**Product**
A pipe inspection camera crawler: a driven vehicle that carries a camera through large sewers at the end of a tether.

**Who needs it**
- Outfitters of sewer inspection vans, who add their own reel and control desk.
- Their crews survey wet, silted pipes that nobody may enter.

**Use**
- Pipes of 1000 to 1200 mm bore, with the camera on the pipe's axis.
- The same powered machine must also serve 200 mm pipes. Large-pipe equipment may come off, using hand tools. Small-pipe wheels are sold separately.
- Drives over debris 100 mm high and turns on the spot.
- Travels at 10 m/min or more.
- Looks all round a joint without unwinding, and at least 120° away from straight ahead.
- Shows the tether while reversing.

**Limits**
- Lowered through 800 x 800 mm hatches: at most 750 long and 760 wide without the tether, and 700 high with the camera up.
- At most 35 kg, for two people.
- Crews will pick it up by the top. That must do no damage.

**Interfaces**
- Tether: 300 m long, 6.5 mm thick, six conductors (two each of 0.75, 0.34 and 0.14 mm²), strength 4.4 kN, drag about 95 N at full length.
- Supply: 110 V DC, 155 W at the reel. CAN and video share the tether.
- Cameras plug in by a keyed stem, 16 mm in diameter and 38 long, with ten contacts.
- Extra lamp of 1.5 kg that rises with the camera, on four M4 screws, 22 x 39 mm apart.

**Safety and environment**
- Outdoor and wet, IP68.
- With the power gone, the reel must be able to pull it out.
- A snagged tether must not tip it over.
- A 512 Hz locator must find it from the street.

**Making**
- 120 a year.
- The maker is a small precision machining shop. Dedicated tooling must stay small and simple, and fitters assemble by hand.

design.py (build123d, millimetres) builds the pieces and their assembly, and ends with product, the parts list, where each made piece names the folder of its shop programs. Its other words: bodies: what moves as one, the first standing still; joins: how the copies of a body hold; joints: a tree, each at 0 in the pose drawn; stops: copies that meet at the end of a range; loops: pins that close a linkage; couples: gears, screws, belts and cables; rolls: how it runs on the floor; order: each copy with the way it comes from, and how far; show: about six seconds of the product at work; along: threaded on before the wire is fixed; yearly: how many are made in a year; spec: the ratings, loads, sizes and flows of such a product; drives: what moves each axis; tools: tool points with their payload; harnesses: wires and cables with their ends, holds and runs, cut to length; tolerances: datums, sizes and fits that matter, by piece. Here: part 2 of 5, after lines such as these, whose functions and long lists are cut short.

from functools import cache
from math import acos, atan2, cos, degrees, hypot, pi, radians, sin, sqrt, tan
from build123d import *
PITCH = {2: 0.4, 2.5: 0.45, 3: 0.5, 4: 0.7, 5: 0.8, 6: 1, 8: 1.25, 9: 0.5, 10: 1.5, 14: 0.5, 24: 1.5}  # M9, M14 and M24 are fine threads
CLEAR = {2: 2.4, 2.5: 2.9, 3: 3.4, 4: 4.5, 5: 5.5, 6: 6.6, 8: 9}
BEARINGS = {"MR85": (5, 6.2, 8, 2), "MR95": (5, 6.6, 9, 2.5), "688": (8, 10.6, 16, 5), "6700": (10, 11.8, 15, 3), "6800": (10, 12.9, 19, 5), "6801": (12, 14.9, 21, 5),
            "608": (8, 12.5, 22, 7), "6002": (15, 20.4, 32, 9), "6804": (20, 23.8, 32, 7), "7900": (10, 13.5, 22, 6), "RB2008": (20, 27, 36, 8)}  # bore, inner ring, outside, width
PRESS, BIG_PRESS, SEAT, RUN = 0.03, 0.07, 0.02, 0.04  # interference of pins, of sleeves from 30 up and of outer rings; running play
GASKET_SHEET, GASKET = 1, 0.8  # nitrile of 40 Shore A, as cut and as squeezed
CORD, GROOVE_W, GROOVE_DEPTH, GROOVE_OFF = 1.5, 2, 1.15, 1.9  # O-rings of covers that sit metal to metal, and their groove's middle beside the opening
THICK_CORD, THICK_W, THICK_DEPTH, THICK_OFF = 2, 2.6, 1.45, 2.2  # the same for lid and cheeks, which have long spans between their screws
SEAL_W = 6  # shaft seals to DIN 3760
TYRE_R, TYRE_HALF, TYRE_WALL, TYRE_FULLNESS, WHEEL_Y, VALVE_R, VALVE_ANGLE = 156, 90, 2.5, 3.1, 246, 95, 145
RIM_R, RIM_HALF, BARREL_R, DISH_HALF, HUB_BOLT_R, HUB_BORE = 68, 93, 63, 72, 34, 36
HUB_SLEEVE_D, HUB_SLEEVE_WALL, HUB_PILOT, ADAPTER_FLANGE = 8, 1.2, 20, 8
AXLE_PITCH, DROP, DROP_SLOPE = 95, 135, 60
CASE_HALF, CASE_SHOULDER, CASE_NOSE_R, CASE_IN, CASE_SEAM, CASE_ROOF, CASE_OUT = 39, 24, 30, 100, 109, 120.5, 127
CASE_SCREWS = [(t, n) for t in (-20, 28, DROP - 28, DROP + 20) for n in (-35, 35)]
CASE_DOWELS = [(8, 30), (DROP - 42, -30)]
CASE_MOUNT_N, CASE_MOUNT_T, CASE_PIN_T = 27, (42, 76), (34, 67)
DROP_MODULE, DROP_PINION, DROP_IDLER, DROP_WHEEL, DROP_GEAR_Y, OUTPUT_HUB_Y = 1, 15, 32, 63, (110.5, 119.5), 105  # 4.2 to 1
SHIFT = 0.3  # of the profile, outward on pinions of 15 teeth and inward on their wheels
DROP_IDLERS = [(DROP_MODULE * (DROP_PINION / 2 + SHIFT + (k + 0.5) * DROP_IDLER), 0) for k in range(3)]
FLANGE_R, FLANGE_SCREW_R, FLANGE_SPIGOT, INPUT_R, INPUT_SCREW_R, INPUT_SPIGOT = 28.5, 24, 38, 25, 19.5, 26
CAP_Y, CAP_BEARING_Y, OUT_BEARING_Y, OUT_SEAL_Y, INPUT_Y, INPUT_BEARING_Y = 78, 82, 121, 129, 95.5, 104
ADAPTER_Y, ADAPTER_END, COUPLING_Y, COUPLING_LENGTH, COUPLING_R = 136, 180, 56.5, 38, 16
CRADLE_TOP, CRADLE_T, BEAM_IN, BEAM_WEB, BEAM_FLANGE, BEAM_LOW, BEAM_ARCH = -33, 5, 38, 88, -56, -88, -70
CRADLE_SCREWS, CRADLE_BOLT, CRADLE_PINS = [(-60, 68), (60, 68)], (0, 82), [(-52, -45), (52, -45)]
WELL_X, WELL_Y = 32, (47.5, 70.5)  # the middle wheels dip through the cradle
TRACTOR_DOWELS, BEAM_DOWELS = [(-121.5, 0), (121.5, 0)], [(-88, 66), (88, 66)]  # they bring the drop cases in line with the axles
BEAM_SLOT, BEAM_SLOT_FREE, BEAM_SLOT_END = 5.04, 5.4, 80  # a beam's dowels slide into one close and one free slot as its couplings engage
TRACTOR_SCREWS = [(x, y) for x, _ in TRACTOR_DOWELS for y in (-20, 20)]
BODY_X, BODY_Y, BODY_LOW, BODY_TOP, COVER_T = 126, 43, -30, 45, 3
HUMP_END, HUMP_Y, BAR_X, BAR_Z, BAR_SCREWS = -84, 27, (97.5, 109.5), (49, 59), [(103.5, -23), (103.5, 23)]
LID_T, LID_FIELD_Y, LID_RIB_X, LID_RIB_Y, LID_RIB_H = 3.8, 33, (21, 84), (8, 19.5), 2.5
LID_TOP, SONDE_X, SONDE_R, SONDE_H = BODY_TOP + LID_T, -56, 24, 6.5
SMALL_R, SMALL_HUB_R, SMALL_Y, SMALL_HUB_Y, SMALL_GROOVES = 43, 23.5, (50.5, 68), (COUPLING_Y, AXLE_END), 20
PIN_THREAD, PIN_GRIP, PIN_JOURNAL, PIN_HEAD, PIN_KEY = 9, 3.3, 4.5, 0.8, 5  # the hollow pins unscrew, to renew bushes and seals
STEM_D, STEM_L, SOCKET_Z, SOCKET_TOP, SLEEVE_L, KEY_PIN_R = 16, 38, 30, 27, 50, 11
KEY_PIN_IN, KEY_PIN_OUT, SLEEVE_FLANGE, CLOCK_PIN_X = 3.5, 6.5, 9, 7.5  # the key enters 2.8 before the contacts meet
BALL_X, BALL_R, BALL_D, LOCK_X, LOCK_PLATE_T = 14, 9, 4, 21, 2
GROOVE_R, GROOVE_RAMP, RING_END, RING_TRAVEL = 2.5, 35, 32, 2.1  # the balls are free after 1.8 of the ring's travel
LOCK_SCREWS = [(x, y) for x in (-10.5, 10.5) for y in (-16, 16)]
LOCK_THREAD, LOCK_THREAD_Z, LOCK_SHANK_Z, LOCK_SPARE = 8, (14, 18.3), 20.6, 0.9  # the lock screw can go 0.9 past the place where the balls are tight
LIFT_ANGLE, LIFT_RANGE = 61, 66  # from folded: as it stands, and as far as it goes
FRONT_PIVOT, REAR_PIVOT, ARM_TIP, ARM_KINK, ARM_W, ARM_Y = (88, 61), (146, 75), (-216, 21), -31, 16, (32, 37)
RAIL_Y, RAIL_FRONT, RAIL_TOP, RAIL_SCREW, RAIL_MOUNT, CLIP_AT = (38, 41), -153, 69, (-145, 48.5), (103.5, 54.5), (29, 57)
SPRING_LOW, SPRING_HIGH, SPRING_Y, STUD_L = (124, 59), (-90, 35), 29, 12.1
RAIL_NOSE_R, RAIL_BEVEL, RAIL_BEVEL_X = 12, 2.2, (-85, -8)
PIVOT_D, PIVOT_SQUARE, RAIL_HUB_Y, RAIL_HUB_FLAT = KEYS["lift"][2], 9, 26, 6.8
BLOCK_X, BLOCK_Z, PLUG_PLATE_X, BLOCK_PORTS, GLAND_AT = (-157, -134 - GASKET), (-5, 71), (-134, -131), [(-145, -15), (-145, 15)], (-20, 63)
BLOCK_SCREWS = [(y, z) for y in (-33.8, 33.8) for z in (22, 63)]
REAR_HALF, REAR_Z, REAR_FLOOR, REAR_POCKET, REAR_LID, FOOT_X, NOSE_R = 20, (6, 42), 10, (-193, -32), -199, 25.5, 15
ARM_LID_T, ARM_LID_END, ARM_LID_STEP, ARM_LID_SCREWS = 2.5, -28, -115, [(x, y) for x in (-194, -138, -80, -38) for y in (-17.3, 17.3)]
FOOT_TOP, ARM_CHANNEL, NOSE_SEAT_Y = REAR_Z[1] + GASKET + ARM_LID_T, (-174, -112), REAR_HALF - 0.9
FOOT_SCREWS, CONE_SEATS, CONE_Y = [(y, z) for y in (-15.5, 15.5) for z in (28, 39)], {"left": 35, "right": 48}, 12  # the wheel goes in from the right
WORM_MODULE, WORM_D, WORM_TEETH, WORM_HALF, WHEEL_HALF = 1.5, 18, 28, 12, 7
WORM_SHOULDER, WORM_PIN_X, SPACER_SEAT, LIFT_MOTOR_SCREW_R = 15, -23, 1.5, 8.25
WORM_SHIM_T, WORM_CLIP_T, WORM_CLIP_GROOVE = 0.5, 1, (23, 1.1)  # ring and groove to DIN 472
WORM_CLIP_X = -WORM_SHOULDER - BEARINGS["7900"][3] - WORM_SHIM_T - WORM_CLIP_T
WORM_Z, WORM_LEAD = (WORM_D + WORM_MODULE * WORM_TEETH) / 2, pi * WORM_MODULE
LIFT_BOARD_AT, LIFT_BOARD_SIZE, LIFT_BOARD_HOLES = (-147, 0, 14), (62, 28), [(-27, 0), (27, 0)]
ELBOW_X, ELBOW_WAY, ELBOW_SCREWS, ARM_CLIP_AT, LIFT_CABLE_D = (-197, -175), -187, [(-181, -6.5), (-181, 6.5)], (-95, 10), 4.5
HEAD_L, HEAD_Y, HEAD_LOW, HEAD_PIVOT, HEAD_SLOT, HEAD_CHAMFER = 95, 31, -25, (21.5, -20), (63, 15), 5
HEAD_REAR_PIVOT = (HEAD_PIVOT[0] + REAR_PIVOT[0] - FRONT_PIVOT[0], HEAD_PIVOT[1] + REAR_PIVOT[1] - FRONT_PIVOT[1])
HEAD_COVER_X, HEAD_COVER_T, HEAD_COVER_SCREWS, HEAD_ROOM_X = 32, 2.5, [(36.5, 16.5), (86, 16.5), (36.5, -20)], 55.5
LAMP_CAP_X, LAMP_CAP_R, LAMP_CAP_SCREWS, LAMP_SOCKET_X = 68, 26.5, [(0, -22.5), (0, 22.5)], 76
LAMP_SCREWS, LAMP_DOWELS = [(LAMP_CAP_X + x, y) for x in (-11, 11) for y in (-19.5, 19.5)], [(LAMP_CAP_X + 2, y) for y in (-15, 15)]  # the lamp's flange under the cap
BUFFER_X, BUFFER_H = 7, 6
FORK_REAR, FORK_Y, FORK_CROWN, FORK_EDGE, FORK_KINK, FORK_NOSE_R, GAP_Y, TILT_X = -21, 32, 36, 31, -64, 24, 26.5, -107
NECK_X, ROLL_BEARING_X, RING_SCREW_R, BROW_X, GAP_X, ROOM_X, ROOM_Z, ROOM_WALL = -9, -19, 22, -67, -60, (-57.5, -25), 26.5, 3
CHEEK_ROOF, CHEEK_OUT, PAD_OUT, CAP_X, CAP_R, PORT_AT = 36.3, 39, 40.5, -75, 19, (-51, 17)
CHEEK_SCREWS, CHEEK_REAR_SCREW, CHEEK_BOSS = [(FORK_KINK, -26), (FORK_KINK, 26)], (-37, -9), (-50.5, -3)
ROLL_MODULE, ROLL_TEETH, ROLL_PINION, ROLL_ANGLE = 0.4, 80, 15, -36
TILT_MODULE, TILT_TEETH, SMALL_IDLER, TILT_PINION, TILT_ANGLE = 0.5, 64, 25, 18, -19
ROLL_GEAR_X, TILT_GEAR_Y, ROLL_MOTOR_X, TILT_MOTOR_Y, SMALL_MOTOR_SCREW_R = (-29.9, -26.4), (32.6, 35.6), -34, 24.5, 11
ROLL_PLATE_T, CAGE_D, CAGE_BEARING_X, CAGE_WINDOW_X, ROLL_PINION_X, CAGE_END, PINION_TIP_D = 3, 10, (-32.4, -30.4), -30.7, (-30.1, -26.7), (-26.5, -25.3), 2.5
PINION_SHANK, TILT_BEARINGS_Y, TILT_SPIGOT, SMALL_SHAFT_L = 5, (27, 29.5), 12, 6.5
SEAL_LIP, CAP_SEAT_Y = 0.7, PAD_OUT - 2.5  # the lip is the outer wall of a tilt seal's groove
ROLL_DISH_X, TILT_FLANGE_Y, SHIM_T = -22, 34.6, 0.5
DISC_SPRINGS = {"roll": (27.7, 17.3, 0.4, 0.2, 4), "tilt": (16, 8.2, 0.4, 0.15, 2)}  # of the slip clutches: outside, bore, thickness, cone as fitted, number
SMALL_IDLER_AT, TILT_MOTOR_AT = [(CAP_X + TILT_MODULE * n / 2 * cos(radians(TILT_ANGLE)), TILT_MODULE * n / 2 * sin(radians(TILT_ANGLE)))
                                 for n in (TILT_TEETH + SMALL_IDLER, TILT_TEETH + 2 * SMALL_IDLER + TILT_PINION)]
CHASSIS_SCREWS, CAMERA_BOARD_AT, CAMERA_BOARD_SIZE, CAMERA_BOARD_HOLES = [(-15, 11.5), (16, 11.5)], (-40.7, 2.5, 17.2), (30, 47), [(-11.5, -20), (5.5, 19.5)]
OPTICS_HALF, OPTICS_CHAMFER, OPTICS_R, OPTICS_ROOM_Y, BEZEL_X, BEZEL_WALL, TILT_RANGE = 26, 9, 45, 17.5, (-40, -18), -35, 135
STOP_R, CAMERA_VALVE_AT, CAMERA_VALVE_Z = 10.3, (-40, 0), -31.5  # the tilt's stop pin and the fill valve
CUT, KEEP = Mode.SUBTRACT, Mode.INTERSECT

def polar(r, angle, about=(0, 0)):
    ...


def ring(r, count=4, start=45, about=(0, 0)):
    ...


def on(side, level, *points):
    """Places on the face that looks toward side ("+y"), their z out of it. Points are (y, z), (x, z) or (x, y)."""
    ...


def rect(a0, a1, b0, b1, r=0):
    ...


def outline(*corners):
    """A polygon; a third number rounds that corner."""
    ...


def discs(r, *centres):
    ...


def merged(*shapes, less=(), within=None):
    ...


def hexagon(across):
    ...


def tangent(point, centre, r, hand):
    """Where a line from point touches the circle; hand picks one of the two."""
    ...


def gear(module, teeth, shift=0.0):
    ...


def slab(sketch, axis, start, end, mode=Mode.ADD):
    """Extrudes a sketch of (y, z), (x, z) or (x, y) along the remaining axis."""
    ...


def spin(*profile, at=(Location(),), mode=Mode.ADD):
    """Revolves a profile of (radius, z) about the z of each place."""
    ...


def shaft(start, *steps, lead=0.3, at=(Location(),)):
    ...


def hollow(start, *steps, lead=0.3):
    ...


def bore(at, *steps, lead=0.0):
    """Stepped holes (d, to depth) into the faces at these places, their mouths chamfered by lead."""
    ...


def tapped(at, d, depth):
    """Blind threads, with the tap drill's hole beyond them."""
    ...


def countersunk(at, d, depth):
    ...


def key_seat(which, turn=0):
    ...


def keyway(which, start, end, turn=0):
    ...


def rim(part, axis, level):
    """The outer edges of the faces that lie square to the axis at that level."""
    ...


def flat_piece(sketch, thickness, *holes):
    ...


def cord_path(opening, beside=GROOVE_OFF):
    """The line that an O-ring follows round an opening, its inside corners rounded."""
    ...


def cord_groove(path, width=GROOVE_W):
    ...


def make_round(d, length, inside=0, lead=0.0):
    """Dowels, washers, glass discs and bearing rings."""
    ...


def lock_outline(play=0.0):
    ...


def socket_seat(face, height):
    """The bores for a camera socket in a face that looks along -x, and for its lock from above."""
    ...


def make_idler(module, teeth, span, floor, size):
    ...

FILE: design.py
@cache
def make_lock_ring():
    """The lock screw's cone pushes it forward, and its inner cone presses the three balls into the stem's groove.
    Its tail guides it on the sleeve, and ends its way back on the floor of the housing's bore."""
    touch = polar(BALL_D / 2, 30, (BALL_R, BALL_X))
    cone = lambda z: touch[0] + (touch[1] - z) * tan(radians(30))
    with BuildPart() as p:
        spin((cone(11.5), 11.5), (13.9, 11.5), (13.9, LOCK_X - 3.9), (10.7, LOCK_X - 0.7), (10.7, RING_END), (9.55, RING_END),
             (9.55, BALL_X + 4.4), (cone(15.3), BALL_X + 3.4), (cone(15.3), 15.3))
    return p.part


@cache
def make_lock_screw():
    """Its plain shank runs in a counterbore and stays in the O-ring from locked to free; the thinner thread passes the ring untouched."""
    (start, end), r, head = LOCK_THREAD_Z, LOCK_THREAD / 2, SOCKET_TOP + LOCK_SPARE
    top = head + 2.3
    with BuildPart() as p:
        spin((0, start - 2.8), (r - 2.8, start - 2.8), (r, start), (r, end), (r - 0.9, end), (r - 0.9, LOCK_SHANK_Z), (4.6, LOCK_SHANK_Z), (5, LOCK_SHANK_Z + 0.7),
             (5, head), (10, head), (10, top - 0.6), (9.4, top), (0, top))
        slab(rect(-11, 11, -0.9, 0.9), "z", top - 1.2, top, CUT)
    return p.part


@cache
def make_lock_plate():
    with BuildPart() as p:
        slab(merged(lock_outline(), less=[discs(5.2)]), "z", 0, LOCK_PLATE_T)
        countersunk(on("+z", LOCK_PLATE_T, *LOCK_SCREWS), 2.5, LOCK_PLATE_T)
    return p.part


def stem_grooves():
    """Seal groove, ball groove, key pin hole and the insert's notch of a 16 x 38 stem; two ramps lift the balls on its way in and out."""
    spin((6.8, 3), (9, 3), (9, 5), (6.8, 5), mode=CUT)
    centre = (BALL_R - BALL_D / 2 + GROOVE_R, BALL_X)
    foot = polar(GROOVE_R, 180 - GROOVE_RAMP, centre)
    revolve(Plane.XZ * merged(discs(GROOVE_R, centre), outline(centre, foot, polar(3, 90 - GROOVE_RAMP, foot))), Axis.Z, mode=CUT)
    spin((6.8, STEM_L), polar(3, -60, (6.8, STEM_L)), (9, STEM_L), mode=CUT)
    slab(rect(-1.05, 1.05, -9, 0), "z", STEM_L - 1.5, STEM_L, CUT)
    bore(on("+z", 0, (0, -KEY_PIN_R)), (2.5, KEY_PIN_IN))


@cache
def make_lift_plug():
    with BuildPart() as p:
        start, collar = PLUG_PLATE_X[0] + BODY_X, PLUG_PLATE_X[1] + BODY_X
        shaft(start, (13.9, collar), (28, 0), (STEM_D - RUN, STEM_L), lead=0.6)
        hollow(start, (9, STEM_L - 10), (11, STEM_L))
        stem_grooves()
    return p.part


# ---------------------------------------------------------------- carriage

def beam_slots():
    """x and y of each beam's dowels in the cradle plate, with the slot's width."""
    return [(s * x, s * y, width) for s in (-1, 1) for (x, y), width in zip(BEAM_DOWELS, (BEAM_SLOT, BEAM_SLOT_FREE))]


@cache
def make_cradle_plate(stock=0.0):
    """With its three screws out, each beam slides off sideways with its drop cases and wheels; the slots' ends stop it in its place again."""
    half = [(BODY_X + 2, -45, 4), (BODY_X + 2, 45, 4), (108, 74, 10), (70, 78, 6), (62, 98, 6), (62, 110, 2)]
    corners = half[1:] + [(-x, y, r) for x, y, r in half[:0:-1]]
    both = lambda points: [(x, s * y) for x, y in points for s in (-1, 1)]
    slots = [merged(discs(r := width / 2 - stock, (x, y)), rect(x - r, x + r, y, BEAM_SLOT_END * y / abs(y))) for x, y, width in beam_slots()]
    return flat_piece(outline(*corners, *[(-x, -y, r) for x, y, r in corners]), CRADLE_T, discs(CLEAR[4] / 2, *TRACTOR_SCREWS),
                      discs(CLEAR[6] / 2, *both(CRADLE_SCREWS)), discs(CLEAR[8] / 2, *both([CRADLE_BOLT])), *slots,
                      discs(4.03 / 2, TRACTOR_DOWELS[0]), Pos(TRACTOR_DOWELS[1]) * rect(-2.7, 2.7, -2.1, 2.1, 2),  # a round hole and a slot
                      *[rect(-WELL_X, WELL_X, s * WELL_Y[0], s * WELL_Y[1], 4) for s in (-1, 1)])


def along_case(end, t, n):
    """x and z of a point t down a drop case and n toward the robot's middle."""
    x, z = polar(n, -DROP_SLOPE - 90, polar(t, -DROP_SLOPE, (AXLE_PITCH, 0)))
    return end * x, z


@cache
def make_cradle_beam():
    top = CRADLE_TOP - CRADLE_T
    edge = lambda z: AXLE_PITCH + 3 - z / tan(radians(DROP_SLOPE))
    span, rise = 92, BEAM_ARCH - BEAM_LOW
    arch = (span ** 2 + rise ** 2) / (2 * rise)
    with BuildPart() as p:
        side = outline((-edge(top), top), (-edge(BEAM_LOW), BEAM_LOW, 2), (edge(BEAM_LOW), BEAM_LOW, 2), (edge(top), top))
        slab(merged(side, less=[discs(arch, (0, BEAM_ARCH - arch))]), "y", BEAM_IN, CASE_IN)
        slab(outline((0, BEAM_FLANGE), (BEAM_WEB, BEAM_FLANGE, 25), (BEAM_WEB, -120), (0, -120)), "x", -160, 160, CUT)
        slab(rect(-WELL_X, WELL_X, 0, WELL_Y[1], 10.5), "z", -SMALL_R - 3, top, CUT)
        for end in (-1, 1):
            bore(on("+y", CASE_IN, *[along_case(end, t, CASE_MOUNT_N) for t in CASE_MOUNT_T]), (CLEAR[6], 11.5), (11, CASE_IN - BEAM_IN))
            bore(on("+y", CASE_IN, *[along_case(end, t, CASE_MOUNT_N) for t in CASE_PIN_T]), (4.03, 7), (3.8, 8))
        bore(on("+y", CASE_IN, *CRADLE_PINS), (5, 8), (4.8, 9))
        bore(on("+z", top, *BEAM_DOWELS), (5, 7.5), (4.8, 8.5))
        tapped(on("+z", top, *CRADLE_SCREWS), 6, 12.5)
        tapped(on("+z", top, CRADLE_BOLT), 8, 16)
    return p.part


def case_outline():
    tip = CASE_SHOULDER + CASE_HALF * tan(radians(90 - DROP_SLOPE))
    return outline((-CASE_SHOULDER, CASE_HALF, 4), (-tip, 0, CASE_NOSE_R), (-CASE_SHOULDER, -CASE_HALF, 4),
                   (DROP + CASE_SHOULDER, -CASE_HALF, 4), (DROP + tip, 0, CASE_NOSE_R), (DROP + CASE_SHOULDER, CASE_HALF, 4))


def case_room():
    return merged(rect(-19, DROP, -19, 19, 18), discs(33, (DROP, 0)))


def case_path():
    return cord_path(case_room())


@cache
def make_drop_plate():
    thick = CASE_SEAM - CASE_IN
    with BuildPart() as p:
        slab(case_outline(), "z", CASE_IN, CASE_SEAM)
        chamfer(rim(p, "z", CASE_IN), 1)
        bore(on("+z", CASE_SEAM), (21, CASE_SEAM - INPUT_BEARING_Y), (17.5, thick), lead=0.3)  # H7: the pinion's bearings are tight on their shaft only
        bore(on("-z", CASE_IN), (INPUT_SPIGOT, 2.7), lead=0.3)
        bore(on("-z", CASE_IN, (DROP, 0)), (FLANGE_SPIGOT, thick), lead=0.3)
        bore(on("+z", CASE_SEAM, *DROP_IDLERS), (8, thick))
        bore(on("+z", CASE_SEAM, *CASE_SCREWS), (3, thick))
        bore(on("+z", CASE_SEAM, *CASE_DOWELS, *[(t, s * CASE_MOUNT_N) for t in CASE_PIN_T for s in (-1, 1)]), (4, thick))
        bore(on("+z", CASE_SEAM, *[(t, s * CASE_MOUNT_N) for t in CASE_MOUNT_T for s in (-1, 1)]), (6, thick))
        tapped(on("-z", CASE_IN, *ring(INPUT_SCREW_R), *ring(FLANGE_SCREW_R, about=(DROP, 0))), 3, 5.5)
    return p.part


@cache
def make_drop_cover():
    with BuildPart() as p:
        slab(case_outline(), "z", CASE_SEAM, CASE_OUT)
        chamfer(rim(p, "z", CASE_OUT), 3)
        slab(case_room(), "z", CASE_SEAM, CASE_ROOF, CUT)
        slab(cord_groove(case_path()), "z", CASE_SEAM, CASE_SEAM + GROOVE_DEPTH, CUT)
        bore(on("-z", CASE_ROOF), (19, 5), (16, 5.4), lead=0.3)
        bore(on("+z", CASE_OUT, (DROP, 0)), (FLANGE_SPIGOT, CASE_OUT - CASE_ROOF), lead=0.3)
        bore(on("+z", CASE_OUT, *ring(FLANGE_SCREW_R, about=(DROP, 0))), (3, CASE_OUT - CASE_ROOF))
        bore(on("+z", CASE_OUT, *CASE_SCREWS), (6, 4), (CLEAR[3], CASE_OUT - CASE_SEAM))
        bore(on("-z", CASE_SEAM, *CASE_DOWELS), (4.03, 6.5), (3.8, 7.5))
    return p.part


@cache
def make_pinion_shaft():
    with BuildPart() as p:
        shaft(COUPLING_Y + COUPLING_LENGTH - 11.5, (12.01, CASE_SEAM), (13, DROP_GEAR_Y[1]), (12.5, CASE_ROOF - 0.1), (10.01, CASE_ROOF + 4.7))
        slab(gear(DROP_MODULE, DROP_PINION, SHIFT), "z", *DROP_GEAR_Y)
        key_seat("pinion")
    return p.part


@cache
def make_drop_idler():
    return make_idler(DROP_MODULE, DROP_IDLER, DROP_GEAR_Y, CASE_SEAM, "608")


@cache
def make_drop_pin():
    with BuildPart() as p:
        shaft(CASE_IN - CASE_SEAM + 0.5, (8 + PRESS, 0), (12, 2), (8 + SEAT / 4, 9))
    return p.part


@cache
def make_output_gear():
    with BuildPart() as p:
        slab(gear(DROP_MODULE, DROP_WHEEL, -SHIFT), "z", *DROP_GEAR_Y)
        shaft(OUTPUT_HUB_Y, (32, DROP_GEAR_Y[1]), (23.5, OUT_BEARING_Y - 0.1), lead=0)
        hollow(OUTPUT_HUB_Y, (20, OUT_BEARING_Y - 0.1))
        keyway("output", OUTPUT_HUB_Y, OUT_BEARING_Y)
    return p.part


@cache
def make_wheel_shaft():
    with BuildPart() as p:
        shaft(CAP_BEARING_Y, (15, CAP_BEARING_Y + 9), (20, OUTPUT_HUB_Y - 3), (23.5, OUTPUT_HUB_Y), (20, ADAPTER_Y), (15, ADAPTER_END - 0.5), lead=0.5)
        chamfer(rim(p, "z", ADAPTER_Y), 0.5)
        tapped(on("+z", ADAPTER_END - 0.5), 5, 10.5)
        key_seat("output")
        key_seat("adapter")
    return p.part


@cache
def make_bearing_cap():
    with BuildPart() as p:
        shaft(CAP_Y, (40, CASE_IN - 4), (2 * FLANGE_R, CASE_IN), (FLANGE_SPIGOT - RUN, CASE_IN + 4), lead=0)
        chamfer(rim(p, "z", CAP_Y), 2.5)
        chamfer(rim(p, "z", CASE_IN + 4) + rim(p, "z", CASE_IN - 4), 0.5)
        bore(on("+z", CASE_IN + 4), (32 - SEAT, CASE_IN + 4 - CAP_BEARING_Y), (27, CASE_IN + 5 - CAP_BEARING_Y), lead=0.5)
        countersunk(on("-z", CASE_IN - 4, *ring(FLANGE_SCREW_R)), 3, 4)
    return p.part


@cache
def make_output_flange():
    with BuildPart() as p:
        shaft(OUT_BEARING_Y, (FLANGE_SPIGOT - RUN, CASE_OUT), (2 * FLANGE_R, CASE_OUT + 4), (38, OUT_SEAL_Y + SEAL_W), lead=0.5)
        hollow(OUT_BEARING_Y, (32 - SEAT, OUT_BEARING_Y + 7), (26, OUT_SEAL_Y), (28, OUT_SEAL_Y + SEAL_W), lead=0.4)
        countersunk(on("+z", CASE_OUT + 4, *ring(FLANGE_SCREW_R)), 3, 4)
    return p.part


@cache
def make_input_flange():
    end = INPUT_Y + SEAL_W + 1
    with BuildPart() as p:
        shaft(INPUT_Y, (2 * INPUT_R, CASE_IN), (INPUT_SPIGOT - RUN, end), lead=0.5)
        hollow(INPUT_Y, (22, INPUT_Y + SEAL_W), (14, end))
        countersunk(on("-z", INPUT_Y, *ring(INPUT_SCREW_R)), 3, CASE_IN - INPUT_Y)
    return p.part


def sector(r, start, end):
    return outline((0, 0), polar(2 * r, start), polar(2 * r, end))


@cache
def make_coupling_hub():
    with BuildPart() as p:
        shaft(0, (2 * COUPLING_R, 12), lead=0)
        slab(merged(*[sector(COUPLING_R, a - 20, a + 20) for a in (0, 120, 240)], less=[discs(10)], within=discs(COUPLING_R)), "z", 12, 25)
        hollow(0, (12, 12))
        keyway("wheel", 0, 12)
    return p.part


@cache
def make_coupling_spider():
    legs = [sector(COUPLING_R, a - 10, a + 10) for a in range(30, 360, 60)]
    return flat_piece(merged(discs(9.8), *legs, within=discs(COUPLING_R)), COUPLING_LENGTH - 24, discs(7.7))


@cache
def make_wheel_adapter():
    with BuildPart() as p:
        face = WHEEL_Y - DISH_HALF
        shaft(ADAPTER_Y, (44, face - ADAPTER_FLANGE), (82, face), (HUB_BORE - 0.1, face + HUB_PILOT), lead=0.6)
        hollow(ADAPTER_Y, (15.02, ADAPTER_END), (28, face + HUB_PILOT))
        keyway("adapter", ADAPTER_Y, ADAPTER_END)
        bore(on("+z", face, *ring(HUB_BOLT_R, start=0)), (5, ADAPTER_FLANGE))
    return p.part


def tyre_section(inset):
    """The sidewalls and the full, superelliptic crown, from bead to bead."""
    power = 2 / TYRE_FULLNESS
    half = [(VALVE_R + (TYRE_R - VALVE_R - inset) * cos(radians(a)) ** power, (TYRE_HALF - inset) * sin(radians(a)) ** power) for a in (8, 22, 38, 54, 70, 83)]
    half += [(VALVE_R, TYRE_HALF - inset), (78, TYRE_HALF - 1 - inset), (BARREL_R, TYRE_HALF - 5 - inset)]
    with BuildSketch(mode=Mode.PRIVATE) as s:
        with BuildLine():
            wall = Spline(*[(r, -z) for r, z in half[::-1]], (TYRE_R - inset, 0), *half)
            Line(wall @ 1, wall @ 0)
        make_face()
    return s.sketch


@cache
def make_balloon_tyre():
    with BuildPart() as p:
        revolve(Plane.XZ * merged(tyre_section(0), less=[tyre_section(TYRE_WALL)]), Axis.Z)
        spin((TYRE_R - 0.4, 0), (TYRE_R + 0.4, -1), (TYRE_R + 0.4, 1), mode=CUT)  # the mould's seam round the crown
        seat = on("+z", TYRE_HALF, polar(VALVE_R, VALVE_ANGLE))
        spin((0, -6), (16, -6), (16, -1.5), (14, 0.6), (12, 0.6), (0, 0.6), at=seat)
        spin((0, -6), (4, -6), (4, -3), (8, -3), (12, 0.6), (0, 0.6), at=seat, mode=CUT)
    return p.part


@cache
def make_tyre_valve():
    with BuildPart() as p:
        shaft(-6, (8, -3), (15, -0.5), (9, 7), lead=0.8)
    return p.part


@cache
def make_wheel_hub():
    half = [(BARREL_R, RIM_HALF - 8), (RIM_R, RIM_HALF - 6, 1), (RIM_R, RIM_HALF, 2), (RIM_R - 6, RIM_HALF, 2), (RIM_R - 9, RIM_HALF - 8), (44, DISH_HALF), (HUB_BORE / 2, DISH_HALF)]
    with BuildPart() as p:
        spin(*half, *[(c[0], -c[1], *c[2:]) for c in half[::-1]])
        rib = extrude(Plane.XZ * outline((42, DISH_HALF - 1), (61, DISH_HALF - 1), (61, RIM_HALF - 4), (58, RIM_HALF - 5)), 1.5, both=True, mode=Mode.PRIVATE)
        with PolarLocations(0, 4, 45):
            add([rib, Rot(180, 0, 0) * rib])
        bore(on("+z", DISH_HALF, *ring(HUB_BOLT_R, start=0)), (HUB_SLEEVE_D + 0.1, 2 * DISH_HALF))  # the bolt holes, opened for the sleeves
    return p.part


@cache
def make_hub_sleeve():
    """Takes a stud's 3 kN off the plastic hub, and drives the hub by its flank."""
    return make_round(HUB_SLEEVE_D, 2 * DISH_HALF, HUB_SLEEVE_D - 2 * HUB_SLEEVE_WALL)  # 0.3 under the hub's free width; the hub is drawn as clamped


@cache
def make_hub_bush():
    seat = (HUB_BORE + BIG_PRESS) / 2
    with BuildPart() as p:
        spin((6.35, -15), (seat, -15), (seat, 0), (19, 0), (19, 7, 2), (15, 9), (13.5, 21, 2), (6.35, 21))
        shaft(0, (9, 5), lead=0.8, at=on("+z", 0, *ring(17)))
    return p.part


# ---------------------------------------------------------------- lift

def block_outline():
    (low, top), y = BLOCK_Z, RAIL_Y[1]
    return outline((-y, top, 2), (-y, low + 18, 12), (18 - y, low, 12), (y - 18, low, 12), (y, low + 18, 12), (y, top, 2))


def block_room():
    return rect(-26.5, 26.5, 16, 67, 5.5)


def plug_plate_outline():
    return merged(block_outline(), less=[rect(s * (RAIL_Y[0] - 0.2), s * 45, 37, 75) for s in (-1, 1)])


@cache
def make_front_block():
    with BuildPart() as p:
        slab(block_outline(), "x", *BLOCK_X)
        chamfer(rim(p, "x", BLOCK_X[0]), 1.5)
        slab(outline((-23, 63, 7), (-23, 3, 22), (23, 3, 22), (23, 63, 7)), "x", BLOCK_X[0], BLOCK_X[0] + 1.2, CUT)
        slab(block_room(), "x", BLOCK_X[0] + 3.5, BLOCK_X[1], CUT)
        tapped(on("+x", BLOCK_X[1], *BLOCK_SCREWS), 3, 6)
        for s, side in ((1, "+y"), (-1, "-y")):
            slab(rect(RAIL_FRONT - 0.3, 0, 38.7, 90, 3), "y", s * RAIL_Y[0], s * RAIL_Y[1], CUT)
            tapped(on(side, s * RAIL_Y[0], RAIL_SCREW), 5, 8.2)
        bore(on("+z", BLOCK_Z[1], BLOCK_PORTS[0]), (14, 6))
        bore(on("+z", BLOCK_Z[1], BLOCK_PORTS[1]), (5, 4))
    return p.part


@cache
def make_plug_plate():
    with BuildPart() as p:
        slab(merged(plug_plate_outline(), less=[discs(7, (0, SOCKET_Z)), discs(4, GLAND_AT)]), "z", 0, COVER_T)
        countersunk(on("+z", COVER_T, *BLOCK_SCREWS), 3, COVER_T)
    return p.part


@cache
def make_block_gasket():
    return flat_piece(plug_plate_outline(), GASKET_SHEET, block_room(), discs(1.7, *BLOCK_SCREWS))


@cache
def make_gland():
    """Its nut squeezes a rubber ring onto the cable, which seals and grips it."""
    with BuildPart() as p:
        shaft(-3.5, (8, 0), (10, 13), lead=0.5)
        for start, end in ((0, 3.5), (6, 11)):
            slab(hexagon(11), "z", start, end)
        hollow(-3.5, (5.3, 6), (LIFT_CABLE_D, 13), lead=0)
    return p.part


def shaft_square(play=0.0):
    half = PIVOT_SQUARE / 2 + play
    return rect(-half, half, -half, half)


def hub_spigot(play=0.0):
    """Two flats clock the hub's square in the rail."""
    return merged(discs((PIVOT_D - RUN) / 2 + play), within=rect(-RAIL_HUB_FLAT - play, RAIL_HUB_FLAT + play, -PIVOT_D, PIVOT_D))


@cache
def make_rail_blank():
    heel, neck = (128, BAR_Z[0]), (104, RAIL_TOP)
    side = outline((RAIL_FRONT, RAIL_TOP, 1), (RAIL_FRONT, 39, 3), (-130, 39, 2), (-130, BAR_Z[0], 2), (*heel, 6),
                   tangent(heel, REAR_PIVOT, RAIL_NOSE_R, 1), tangent(neck, REAR_PIVOT, RAIL_NOSE_R, -1), (*neck, 20))
    return flat_piece(merged(side, discs(RAIL_NOSE_R, REAR_PIVOT)), RAIL_Y[1] - RAIL_Y[0], discs(CLEAR[5] / 2, RAIL_SCREW, RAIL_MOUNT, FRONT_PIVOT),
                      discs(2, SPRING_LOW), discs(1.5, CLIP_AT), Pos(REAR_PIVOT) * hub_spigot(0.05))


@cache
def make_rail(out=1):
    """The left rail; a stretch of its top edge is bevelled on the outer face, which looks along out times z."""
    face = (RAIL_Y[1] - RAIL_Y[0]) * (out > 0)
    with BuildPart() as p:
        add(make_rail_blank())
        slab(outline((RAIL_TOP, face), (RAIL_TOP - RAIL_BEVEL, face), (RAIL_TOP, face - out * RAIL_BEVEL)), "x", *RAIL_BEVEL_X, CUT)
        spin((0, 0), (RAIL_BEVEL, 0), (0, -RAIL_BEVEL), at=on("+z" if out > 0 else "-z", face, *[(x, RAIL_TOP) for x in RAIL_BEVEL_X]), mode=CUT)
    return p.part


def make_right_rail():
    return make_rail(-1)


@cache
def make_rail_hub():
    """Welded into its rail from outside and dressed flush: the arm's bush turns on it, and its long square holds the pivot shaft."""
    with BuildPart() as p:
        slab(discs((PIVOT_D - RUN) / 2), "z", RAIL_HUB_Y, RAIL_Y[1])
        chamfer(rim(p, "z", RAIL_HUB_Y), 0.5)
        chamfer(rim(p, "z", RAIL_Y[1]), 1.3)  # takes the TIG bead
        slab(merged(discs(PIVOT_D), less=[rect(-RAIL_HUB_FLAT, RAIL_HUB_FLAT, -PIVOT_D, PIVOT_D)]), "z", *RAIL_Y, CUT)
        slab(shaft_square(RUN / 4), "z", RAIL_HUB_Y, RAIL_Y[1], CUT)
    return p.part


@cache
def make_mount_bar():
    with BuildPart() as p:
        slab(rect(*BAR_X, -RAIL_Y[0], RAIL_Y[0]), "z", *BAR_Z)
        slab(rect(*BAR_X, LID_RIB_Y[0] - 0.5, LID_RIB_Y[1] + 0.5), "z", BAR_Z[0], LID_TOP + LID_RIB_H + 0.4, CUT)  # passes over the lid's rib as the lift is plugged in
        bore(on("+z", BAR_Z[1], *BAR_SCREWS), (8, 4.4), (CLEAR[4], BAR_Z[1] - BAR_Z[0]))
        tapped(on("+y", RAIL_Y[0], RAIL_MOUNT) + on("-y", -RAIL_Y[0], RAIL_MOUNT), 5, 9)
    return p.part


@cache
def make_front_arm():
    r, (tip, high) = ARM_W / 2, ARM_TIP
    slope = degrees(atan2(high, ARM_KINK))
    mitre = r * tan(radians(180 - slope) / 2)
    bar = outline(polar(r, slope - 90), (ARM_KINK + mitre, high + r, 20), (tip, high + r), (tip, high - r), (ARM_KINK - mitre, high - r, 6), polar(r, slope + 90))
    sole = BAR_Z[1] - FRONT_PIVOT[1]
    heel = Rot(0, 0, LIFT_RANGE) * outline((0, sole), (14, sole, 0.5), (14, sole + 5, 2), polar(r, 70))  # lands on the mount bar before the gas springs run out
    return flat_piece(merged(bar, heel, discs(r, (0, 0), ARM_TIP)), ARM_Y[1] - ARM_Y[0], discs(5, (0, 0), ARM_TIP))


@cache
def make_cross_shaft():
    with BuildPart() as p:
        shaft(-RAIL_Y[0], (8 - RUN, 0.1 - HEAD_Y), (11.5, HEAD_Y - 0.1), (8 - RUN, RAIL_Y[0]))
        tapped(on("+z", RAIL_Y[0]) + on("-z", -RAIL_Y[0]), 5, 9)
    return p.part


@cache
def make_pivot_collar():
    with BuildPart() as p:
        shaft(0, (8 - RUN, 7.1), (15, 10.5))
        countersunk(on("+z", 10.5), 5, 10.5)
    return p.part


@cache
def make_pivot_shaft():
    """Stands still: its square ends lie in the rails' hubs, and the arm's worm climbs round the wheel keyed to it.
    A crawler that hangs by its head puts 55 N m on it: 70 MPa on the squares and 100 on the two keys."""
    end, d, groove = RAIL_Y[1] - 0.2, PIVOT_D - RUN, PIVOT_D - 2 * GROOVE_DEPTH
    with BuildPart() as p:
        shaft(-end, (d, -17), (groove, -15), (d, 15), (groove, 17), (d, end))
        for s in (-1, 1):
            slab(merged(discs(PIVOT_D), less=[shaft_square()]), "z", s * RAIL_HUB_Y, s * end, CUT)
            chamfer(rim(p, "z", s * end), 0.4)
        tapped(on("+z", end) + on("-z", -end), 6, 10)
        for turn in (0, 180):
            key_seat("lift", turn)
    return p.part


def worm_gap(y):
    """The section, y beside the wheel's middle plane, of the gap that a hob of the worm's shape leaves."""
    pitch, reach = WORM_MODULE * WORM_TEETH / 2, WORM_D / 2 + 1.2 * WORM_MODULE
    root, top = WORM_Z - sqrt(reach ** 2 - y ** 2), pitch + 1.7 * WORM_MODULE

    def swept(r, side, turn):
        along, depth = r * sin(turn), WORM_Z - r * cos(turn)
        half = WORM_LEAD / 4 + 0.04 - (hypot(depth, y) - WORM_D / 2) * tan(radians(20))
        return side * (turn - (along - WORM_LEAD * atan2(y, depth) / (2 * pi)) / pitch) + half / pitch

    def edge(r, side):
        return polar(r, side * degrees(max(swept(r, side, acos(min(root / r, 1)) * k / 20) for k in range(-20, 21))))

    radii = [root + (top - root) * k / 4 for k in range(5)]
    return Wire.make_polygon([(*edge(r, side), y) for side in (-1, 1) for r in radii[::-side]])


@cache
def make_worm_wheel():
    """Throated, so that the worm bears on it along a line."""
    with BuildPart() as p:
        shaft(-WHEEL_HALF, (WORM_MODULE * (WORM_TEETH + 3), WHEEL_HALF), lead=0)
        Torus(WORM_Z, WORM_D / 2 - WORM_MODULE, mode=CUT)
        gap = Solid.make_loft([worm_gap(k * (WHEEL_HALF + 0.2) / 3) for k in range(-3, 4)])
        with PolarLocations(0, WORM_TEETH, 180 / WORM_TEETH):
            add(gap, mode=CUT)
        shaft(0.1 - CONE_Y, (28, CONE_Y - 0.1))
        hollow(0.1 - CONE_Y, (PIVOT_D, CONE_Y - 0.1))
        for turn in (0, 180):
            keyway("lift", -CONE_Y, CONE_Y, turn)
    return p.part


@cache
def make_worm():
    """One start, right-handed, and flat enough to hold the lift by itself."""
    tip, root = WORM_D / 2 + WORM_MODULE, WORM_D / 2 - 1.25 * WORM_MODULE
    half = lambda r: WORM_LEAD / 4 + 0.02 + (r - WORM_D / 2) * tan(radians(20))
    gap = Plane.XZ * outline((root, -half(root)), (tip + 0.3, -half(tip + 0.3)), (tip + 0.3, half(tip + 0.3)), (root, half(root)))
    turn = Solid.sweep(gap.face(), Wire([Edge.make_helix(WORM_LEAD, WORM_LEAD, WORM_D / 2)]), is_frenet=True)
    with BuildPart() as p:
        shaft(0.5 - FOOT_X, (10, -WORM_SHOULDER), (13, -WORM_HALF), (2 * tip, WORM_HALF), (13, WORM_SHOULDER), (10, WORM_SHOULDER + 6))
        for k in range(-4, 3):
            add(Pos(0, 0, k * WORM_LEAD) * turn, mode=CUT)
        bore(on("-z", 0.5 - FOOT_X), (6.1, 9))
        slab(rect(-6, 6, -1.3, 1.3), "z", -FOOT_X, WORM_PIN_X + 1.7, CUT)  # for the cross pin of the motor's shaft
    return p.part


@cache
def make_worm_spacer():
    return make_round(22 - RUN, FOOT_X + SPACER_SEAT + WORM_CLIP_X - 0.2, 17, 0.3)


@cache
def make_lift_motor_shaft():
    with BuildPart() as p:
        shaft(-6, (6, 15), lead=0.2)
        bore(on("+x", 3, (0, WORM_PIN_X - REAR_POCKET[1])), (2.5, 6))
    return p.part


@cache
def make_arm_foot():
    seat = FOOT_X + WORM_SHOULDER + 6
    with BuildPart() as p:
        slab(merged(rect(-FOOT_X, FOOT_X, 0, FOOT_TOP), discs(FOOT_X)), "y", -REAR_HALF, REAR_HALF)
        bore(on("+y", REAR_HALF), (CONE_SEATS["right"], REAR_HALF - CONE_Y), (47, REAR_HALF + WHEEL_HALF + 1), lead=0.5)
        bore(on("-y", -REAR_HALF), (CONE_SEATS["left"], REAR_HALF), lead=0.5)
        bore(on("-x", -FOOT_X, (0, WORM_Z)), (26, 1.15), (22 - SEAT / 2, seat), (18, seat + 1))
        bore(on("-x", WORM_CLIP_X, (0, WORM_Z)), WORM_CLIP_GROOVE)
        bore(on("+x", FOOT_X, *FOOT_SCREWS), (6, 21), (CLEAR[3], 2 * FOOT_X))
    return p.part


@cache
def make_pivot_cone(side):
    """Slides into the foot on an O-ring; the rail keeps it there."""
    r, end = (CONE_SEATS[side] - RUN) / 2, RAIL_Y[0] - 1.1
    groove = [(r, CONE_Y + 3), (r - GROOVE_DEPTH, CONE_Y + 3), (r - GROOVE_DEPTH, CONE_Y + 3 + GROOVE_W), (r, CONE_Y + 3 + GROOVE_W)]
    with BuildPart() as p:
        spin((0, CONE_Y), (r - 0.2, CONE_Y), (r, CONE_Y + 0.2), *groove, (r, REAR_HALF), (19, REAR_HALF), (19, REAR_HALF + 1.5), (14, REAR_HALF + 1.5), (11.5, end), (0, end))
        hollow(CONE_Y, (PIVOT_D + 0.1, end - 12), (PIVOT_D + 2, end))
    return p.part


def make_left_cone():
    return make_pivot_cone("left")


def make_right_cone():
    return make_pivot_cone("right")

def arm_pocket():
    return rect(*REAR_POCKET, -15, 15, 5.5)


def arm_lid_outline():
    return rect(REAR_LID, ARM_LID_END - 0.2, -REAR_HALF, REAR_HALF, 1)


@cache
def make_rear_arm():
    (tip, high), (low, top) = ARM_TIP, REAR_Z
    with BuildPart() as p:
        side = outline((-FOOT_X, low), (-FOOT_X, top), (REAR_LID, top), (REAR_LID, high + NOSE_R, 5.3), (tip, high + NOSE_R), (tip, low))
        slab(merged(side, discs(NOSE_R, ARM_TIP)), "y", -REAR_HALF, REAR_HALF)
        slab(rect(ARM_LID_END, -FOOT_X, -REAR_HALF, REAR_HALF), "z", top, FOOT_TOP)
        slab(arm_pocket(), "z", REAR_FLOOR, top, CUT)
        slab(rect(*ARM_CHANNEL, -9, 9, 8), "z", low, low + 1, CUT)
        posts = [(LIFT_BOARD_AT[0] + x, y) for x, y in LIFT_BOARD_HOLES]
        slab(discs(2.75, *posts), "z", REAR_FLOOR, LIFT_BOARD_AT[2])
        tapped(on("+z", LIFT_BOARD_AT[2], *posts), 2.5, 4.2)
        tapped(on("+z", top, *ARM_LID_SCREWS), 2, 4.5)
        bore(on("+x", -FOOT_X, (0, WORM_Z)), (22, SPACER_SEAT), (10, 7))
        countersunk(on("+x", -FOOT_X - SPACER_SEAT, *ring(LIFT_MOTOR_SCREW_R, about=(0, WORM_Z))), 2, 6)
        tapped(on("+x", -FOOT_X, *FOOT_SCREWS), 3, 6)
        bore(on("+y", REAR_HALF, SPRING_HIGH) + on("-y", -REAR_HALF, SPRING_HIGH), (4, 5))
        bore(on("-z", low, (ELBOW_WAY, 0)), (7, REAR_FLOOR - low))
        bore(on("-z", low, *ELBOW_SCREWS, ARM_CLIP_AT), (3, REAR_FLOOR - low))
        # Upper pivot: a screw on the right, the wires' way on the left
        slab(rect(tip - NOSE_R, tip + 10, 0, top), "y", NOSE_SEAT_Y, REAR_HALF, CUT)
        bore(on("-y", -REAR_HALF, ARM_TIP), (18.8, REAR_HALF - NOSE_SEAT_Y))
        tapped(on("+y", NOSE_SEAT_Y, ARM_TIP), 5, 11)
        bore(on("-y", -NOSE_SEAT_Y, ARM_TIP), (10, 4.5), (9.8, 6), (7.8, NOSE_SEAT_Y + 4))
        bore(on("-x", tip - NOSE_R, (0, high)), (8, 10.7), (6.8, REAR_POCKET[0] - tip + NOSE_R + 1))
    return p.part


@cache
def make_arm_lid():
    with BuildPart() as p:
        slab(arm_lid_outline(), "z", 0, ARM_LID_T + 1)
        slab(rect(ARM_LID_STEP, 0, -25, 25), "z", ARM_LID_T, ARM_LID_T + 1, CUT)
        countersunk(on("+z", ARM_LID_T + 1, *ARM_LID_SCREWS[:4]) + on("+z", ARM_LID_T, *ARM_LID_SCREWS[4:]), 2, ARM_LID_T + 1)
    return p.part


@cache
def make_arm_gasket():
    return flat_piece(arm_lid_outline(), GASKET_SHEET, arm_pocket(), discs(1.1, *ARM_LID_SCREWS))


@cache
def make_cable_elbow():
    """Takes the lift's cable, potted, into the underside of the rear arm."""
    with BuildPart() as p:
        slab(rect(*ELBOW_X, -11, 11, 3), "z", -5, REAR_Z[0])
        bore(on("+z", REAR_Z[0], (ELBOW_WAY, 0)), (10, 8))
        bore(on("+x", ELBOW_X[1], (0, 0.5)), (LIFT_CABLE_D + 0.2, ELBOW_X[1] - ELBOW_WAY))
        bore(on("-z", -5, *ELBOW_SCREWS), (CLEAR[3], 11))
    return p.part


@cache
def make_cable_clip():
    """A nylon P-clip; the cable runs along x, 7 beside the screw."""
    with BuildPart() as p:
        slab(merged(rect(-3.5, 7, 0, 2), discs(3.4, (7, 3.4)), less=[discs(LIFT_CABLE_D / 2, (7, 3.4))]), "x", -3.5, 3.5)
        bore(on("+z", 2), (3.2, 2))
    return p.part


@cache
def make_spring_stud():
    with BuildPart() as p:
        shaft(0, (9, 5.9), (6 - RUN, STUD_L), lead=0.2)
        hollow(0, (4.2, STUD_L), lead=0)
    return p.part


def spring_eye():
    slab(merged(discs(5), rect(-2.5, 2.5, 0, 8), less=[discs(3)]), "y", -3, 3)


@cache
def make_gas_spring_tube():
    with BuildPart() as p:
        spring_eye()
        shaft(7, (12, 73), lead=1)
        bore(on("+z", 73), (4.1, 62))
    return p.part


@cache
def make_gas_spring_rod():
    with BuildPart() as p:
        spring_eye()
        shaft(7, (4, 72))
    return p.part


@cache
def make_rest_buffer():
    with BuildPart() as p:
        spin((0, -BUFFER_H), (4.2, -BUFFER_H), (5, 0), (0, 0))
    return p.part


def head_outline():
    return outline((0, HEAD_LOW, 1), (HEAD_L, HEAD_LOW, 30), (HEAD_L, SOCKET_TOP), (0, SOCKET_TOP))


def head_cover_outline():
    return merged(head_outline(), within=rect(HEAD_COVER_X + 0.2, 120, -40, SOCKET_TOP - HEAD_CHAMFER - 1.2, 3))


def head_channel():
    return rect(HEAD_ROOM_X - 5.5, HEAD_REAR_PIVOT[0] + 6, HEAD_REAR_PIVOT[1] - 6, HEAD_REAR_PIVOT[1] + 6, 5.5)


def head_path():
    return cord_path(head_channel())


def socket_plate_outline(play=0.0):
    front, step, rear, wide, narrow = SLEEVE_L - 2 - play, HEAD_ROOM_X + 7.5 + play, LAMP_SOCKET_X + 9 + play, 16 + play, 9 + play
    half = [(front, wide, 7 + play), (step, wide, 5.2 + play), (step, narrow, 1.2 - play), (rear, narrow, 7 + play)]
    return outline(*half, *[(x, -y, r) for x, y, r in half[::-1]])


@cache
def make_lift_head():
    seat, cheek = HEAD_COVER_T - HEAD_Y, REAR_HALF + 0.2
    with BuildPart() as p:
        slab(head_outline(), "y", -HEAD_Y, HEAD_Y)
        for s in (-1, 1):
            slab(outline((0, s * HEAD_Y), (2, s * HEAD_Y), (0, s * (HEAD_Y - 2))), "z", HEAD_LOW, SOCKET_TOP, CUT)
        slab(rect(-cheek, cheek, -50, HEAD_SLOT[1], 5.3), "x", HEAD_SLOT[0], HEAD_L, CUT)
        socket_seat(0, 0)
        for s, side in ((1, "+y"), (-1, "-y")):
            # The top edges' chamfers run out beside the round cap
            y, low, wide = s * (HEAD_Y + 0.5), SOCKET_TOP - HEAD_CHAMFER - 0.5, HEAD_CHAMFER + 1
            for start, end in ((0, LAMP_CAP_X - 20), (HEAD_L, LAMP_CAP_X + 22)):
                slab(outline((y, low), (y + wide, low + wide), (y - wide, low + wide)), "x", start, end, CUT)
                spin((0, 0), (6, 0), (6 + wide, wide), (0, wide), at=on("+z", low, (end, y + 6 * s)), mode=CUT)
            slab(rect(7, 28, -11, 19, 3), "y", s * (HEAD_Y - 1.5), s * HEAD_Y, CUT)
            tapped(on(side, s * HEAD_Y, HEAD_PIVOT), 5, 11)
        bore(on("+y", HEAD_Y, HEAD_REAR_PIVOT), (16, 5), (10, HEAD_Y))
        bore(on("-y", -HEAD_Y, HEAD_REAR_PIVOT), (PIN_THREAD, HEAD_Y))
        # Wire room behind the socket, and its ways to the hollow pivot, the lamp socket and the service port
        slab(rect(SLEEVE_L, HEAD_ROOM_X + 5.5, -14, 14, 5.2), "z", -13, SOCKET_TOP, CUT)
        slab(rect(HEAD_ROOM_X, LAMP_SOCKET_X + 7, -7, 7, 5.2), "z", SOCKET_TOP - 10, SOCKET_TOP, CUT)
        slab(rect(HEAD_COVER_X, 120, -40, SOCKET_TOP - HEAD_CHAMFER - 1, 3), "y", -HEAD_Y, seat, CUT)
        slab(socket_plate_outline(0.1), "z", SOCKET_TOP - COVER_T, SOCKET_TOP, CUT)
        slab(head_channel(), "y", seat, -cheek - PIN_GRIP, CUT)
        slab(cord_groove(head_path()), "y", seat, seat + GROOVE_DEPTH, CUT)
        bore(on("-y", seat, (HEAD_ROOM_X, HEAD_REAR_PIVOT[1])), (8.2, 19))
        bore(on("+y", HEAD_Y, (HEAD_ROOM_X - 2, -2)), (14, 4), (14 - PITCH[14], 6), (6, 22))
        tapped(on("-y", seat, *HEAD_COVER_SCREWS), 2.5, 4.5)
        tapped(on("+z", SOCKET_TOP, *[(LAMP_CAP_X + x, y) for x, y in LAMP_CAP_SCREWS]), 2.5, 5.5)
        tapped(on("+z", SOCKET_TOP, *LAMP_SCREWS), 4, 9)
        bore(on("+z", SOCKET_TOP, *LAMP_DOWELS), (3, 5), (2.8, 6))
    return p.part


@cache
def make_head_cover():
    with BuildPart() as p:
        slab(head_cover_outline(), "z", 0, HEAD_COVER_T)
        countersunk(on("+z", HEAD_COVER_T, *HEAD_COVER_SCREWS), 2.5, HEAD_COVER_T)
    return p.part


@cache
def make_socket_plate():
    """Shuts the wire room under the lamp cap, so that the head is tight with the cap off."""
    return flat_piece(socket_plate_outline(), COVER_T, discs(6.1, (LAMP_SOCKET_X, 0)))


@cache
def make_lamp_cap():
    with BuildPart() as p:
        shaft(0, (2 * LAMP_CAP_R, 3), lead=0.6)
        bore(on("+z", 3), (3, 0.8))
        countersunk(on("+z", 3, *LAMP_CAP_SCREWS), 2.5, 3)
    return p.part


@cache
def make_lamp_gasket():
    return flat_piece(discs(LAMP_CAP_R - 0.5), GASKET_SHEET, discs(19.5), discs(1.45, *LAMP_CAP_SCREWS))


# ---------------------------------------------------------------- camera

def spring_stack(which):
    """The height of a slip clutch's nested disc springs with the shim that sets them."""
    _, _, thick, cone, count = DISC_SPRINGS[which]
    return count * thick + cone + SHIM_T


@cache
def make_disc_spring(which):
    outside, inside, thick, cone, _ = DISC_SPRINGS[which]
    rise = cone + 0.2  # it presses on the shim
    with BuildPart() as p:
        spin((outside / 2, 0), (outside / 2, thick), (inside / 2, rise + thick), (inside / 2, rise))
    return p.part


@cache
def make_camera_stem():
    with BuildPart() as p:
        clip = ROLL_DISH_X - spring_stack("roll")
        shaft(clip - 2.7, (17 - RUN, clip - 1.1), (16.2, clip), (17 - RUN, ROLL_BEARING_X + 0.2), (20, ROLL_BEARING_X + 8), (24, NECK_X + 0.5), (28, 0), (STEM_D - RUN, STEM_L), lead=0.5)
        hollow(clip - 2.7, (12.5, -10), (9, STEM_L - 10), (11, STEM_L))
        spin((12.8, -7), (15, -7), (15, -5), (12.8, -5), mode=CUT)  # a light squeeze, as this O-ring rubs
        stem_grooves()
    return p.part


@cache
def make_circlip(groove, outside, thickness):
    return flat_piece(discs(outside / 2), thickness, discs(groove / 2), rect(0, outside, -1.5, 1.5))


@cache
def make_bearing_ring():
    with BuildPart() as p:
        shaft(ROLL_BEARING_X + 8, (36 - RUN, NECK_X), (52, -1), lead=0.5)
        hollow(ROLL_BEARING_X + 8, (30, NECK_X), (28.2, -1))
        countersunk(on("+z", -1, *ring(RING_SCREW_R)), 2.5, 8)
    return p.part


@cache
def make_roll_gear():
    """Disc springs in its dish press it on the bearing's inner ring with 320 N; it slips at 0.8 N m and spares the gearbox."""
    with BuildPart() as p:
        slab(gear(ROLL_MODULE, ROLL_TEETH, -SHIFT), "z", *ROLL_GEAR_X)
        shaft(ROLL_GEAR_X[1], (30.5, ROLL_BEARING_X - 0.5), (26.5, ROLL_BEARING_X), lead=0)
        hollow(ROLL_GEAR_X[0], (28.2, ROLL_DISH_X), (17, ROLL_BEARING_X))
    return p.part


def drive_socket(face):
    """A blind bore with a flat, in which the shaft of the gear motor at this face floats and passes only torque."""
    slab(merged(discs(1.52), less=[rect(1.28, 2, -2, 2)]), "z", face, face + SMALL_SHAFT_L + 0.2, CUT)


@cache
def make_roll_pinion():
    """Runs between a ball bearing and the cage's end wall, which share the teeth's 53 N at the clutch's slip."""
    with BuildPart() as p:
        shaft(CAGE_BEARING_X[0], (PINION_SHANK - SEAT, ROLL_PINION_X[1]), (PINION_TIP_D - RUN, CAGE_END[1]), lead=0.15)
        slab(gear(ROLL_MODULE, ROLL_PINION, SHIFT), "z", *ROLL_PINION_X)
        drive_socket(ROLL_MOTOR_X)
    return p.part


@cache
def make_pinion_cage():
    """One bore centres the roll motor and the pinion's bearing; the side toward the roll gear is cut away."""
    with BuildPart() as p:
        shaft(ROLL_MOTOR_X + 0.1, (CAGE_D + SEAT, ROLL_MOTOR_X + ROLL_PLATE_T), (CAGE_D + 1, CAGE_END[1]), lead=0.2)
        bore(on("-z", ROLL_MOTOR_X), (8 - SEAT / 2, CAGE_BEARING_X[1] - ROLL_MOTOR_X), (7.4, CAGE_END[0] - ROLL_MOTOR_X), (PINION_TIP_D, CAGE_END[1] - ROLL_MOTOR_X), lead=0.3)
        slab(rect(-6, -2.4, -6, 6), "z", CAGE_WINDOW_X, CAGE_END[1], CUT)
    return p.part


@cache
def make_tilt_pinion():
    """Its shank runs in two ball bearings, the nearer of which takes 77 N at the clutch's slip."""
    with BuildPart() as p:
        shaft(TILT_MOTOR_Y + 1.7, (PINION_SHANK - SEAT, FORK_Y), (6.2, TILT_GEAR_Y[1]), lead=0.15)
        slab(gear(TILT_MODULE, TILT_PINION), "z", *TILT_GEAR_Y)
        drive_socket(TILT_MOTOR_Y)
    return p.part


@cache
def make_pinion_housing():
    """Clamped between the tilt motor and the fork's wall by the motor's screws."""
    wall = FORK_Y - ROOM_WALL
    with BuildPart() as p:
        shaft(TILT_MOTOR_Y, (26, wall), (TILT_SPIGOT - SEAT, FORK_Y))
        hollow(TILT_MOTOR_Y, (8, TILT_BEARINGS_Y[0]), (9 - SEAT / 2, FORK_Y), lead=0.2)
        bore(on("+z", wall, *ring(SMALL_MOTOR_SCREW_R, 2)), (2.2, wall - TILT_MOTOR_Y))
    return p.part


def cheek_outline():
    nose = tangent((FORK_KINK, FORK_EDGE), (TILT_X, 0), FORK_NOSE_R, 1)
    return merged(outline((FORK_REAR, -FORK_EDGE), (FORK_REAR, FORK_EDGE), (FORK_KINK, FORK_EDGE), nose, (nose[0], -nose[1]), (FORK_KINK, -FORK_EDGE)),
                  discs(FORK_NOSE_R, (TILT_X, 0)))


def cheek_room():
    small = [(x, -z) for x, z in (SMALL_IDLER_AT, TILT_MOTOR_AT)]
    return merged(discs(17.3, (TILT_X, 0), (CAP_X, 0)), discs(7.6, PORT_AT, *small), rect(TILT_X, CAP_X, -9, 9), rect(CAP_X, PORT_AT[0], 0, 14))


def cheek_path():
    nose, high, rear = 17.3 + THICK_OFF, ROOM_Z + THICK_OFF, FORK_REAR - THICK_OFF
    half = [(TILT_X, nose, 0), (FORK_KINK + 1, nose, 5), (ROOM_X[0] + 3, high, 11), (rear, high, 11)]
    return merged(outline(*half, *[(x, -z, r) for x, z, r in half[::-1]]), discs(nose, (TILT_X, 0))).face().outer_wire()


def stop_groove():
    half = TILT_RANGE - degrees(0.25 / STOP_R)
    with BuildSketch(mode=Mode.PRIVATE) as s:
        with BuildLine(mode=Mode.PRIVATE) as arc:
            CenterArc((TILT_X, 0), STOP_R, -half, 2 * half)
        SlotArc(arc.wire(), 3.6)
    return s.sketch


@cache
def make_fork():
    crown = (FORK_Y ** 2 + (FORK_CROWN - FORK_EDGE) ** 2) / (2 * (FORK_CROWN - FORK_EDGE))
    with BuildPart() as p:
        slab(merged(discs(crown, (0, FORK_CROWN - crown)), within=merged(discs(crown, (0, crown - FORK_CROWN)), within=rect(-FORK_Y, FORK_Y, -40, 40))), "x", BROW_X, FORK_REAR)
        slab(cheek_outline(), "y", -FORK_Y, FORK_Y)
        spin((0, 0), (FORK_Y - 0.5, 0), (FORK_Y - 0.5, 7), (FORK_Y - 5.5, NECK_X - FORK_REAR), (0, NECK_X - FORK_REAR), at=on("+x", FORK_REAR))
        slab(rect(-GAP_Y, GAP_Y, -40, 40), "x", 2 * TILT_X, BROW_X, CUT)
        slab(rect(-GAP_Y, GAP_Y, -29, 29, 10.2), "x", BROW_X, GAP_X, CUT)
        slab(rect(*ROOM_X, -ROOM_Z, ROOM_Z, 9.2), "y", ROOM_WALL - FORK_Y, FORK_Y, CUT)
        bore(on("+x", NECK_X), (39.8, 1.15), (36, NECK_X - ROLL_BEARING_X), (33.2, NECK_X - ROOM_X[1]))
        tapped(on("+x", NECK_X, *ring(RING_SCREW_R)), 2.5, 5)
        countersunk(on("-x", GAP_X, *CHASSIS_SCREWS), 2.5, 3)
        bore(on("-z", -FORK_CROWN, CAMERA_VALVE_AT), (13, FORK_CROWN + CAMERA_VALVE_Z), (5, FORK_CROWN - ROOM_Z))
        bore(on("-y", -FORK_Y, TILT_MOTOR_AT), (TILT_SPIGOT, ROOM_WALL))
        bore(on("-y", -FORK_Y, SMALL_IDLER_AT), (3, ROOM_WALL))
        slab(stop_groove(), "y", -FORK_Y, 3.8 - FORK_Y, CUT)
        countersunk(on("-y", -FORK_Y, *ring(SMALL_MOTOR_SCREW_R, 2, about=TILT_MOTOR_AT)), 2, ROOM_WALL)
        bore(on("-y", -FORK_Y, (CHEEK_REAR_SCREW[0], -CHEEK_REAR_SCREW[1])), (2.5, ROOM_WALL))
        for s, side in ((1, "+y"), (-1, "-y")):
            bore(on(side, s * FORK_Y, (TILT_X, 0)), (15 - SEAT / 2, BEARINGS["6700"][3]), (12.5, FORK_Y - GAP_Y - SEAL_LIP), (10.2, FORK_Y - GAP_Y))
            bore(on(side, s * FORK_Y, (CAP_X, 0)), (6, FORK_Y - GAP_Y))
            tapped(on(side, s * FORK_Y, *CHEEK_SCREWS), 2.5, 4.8)
    return p.part
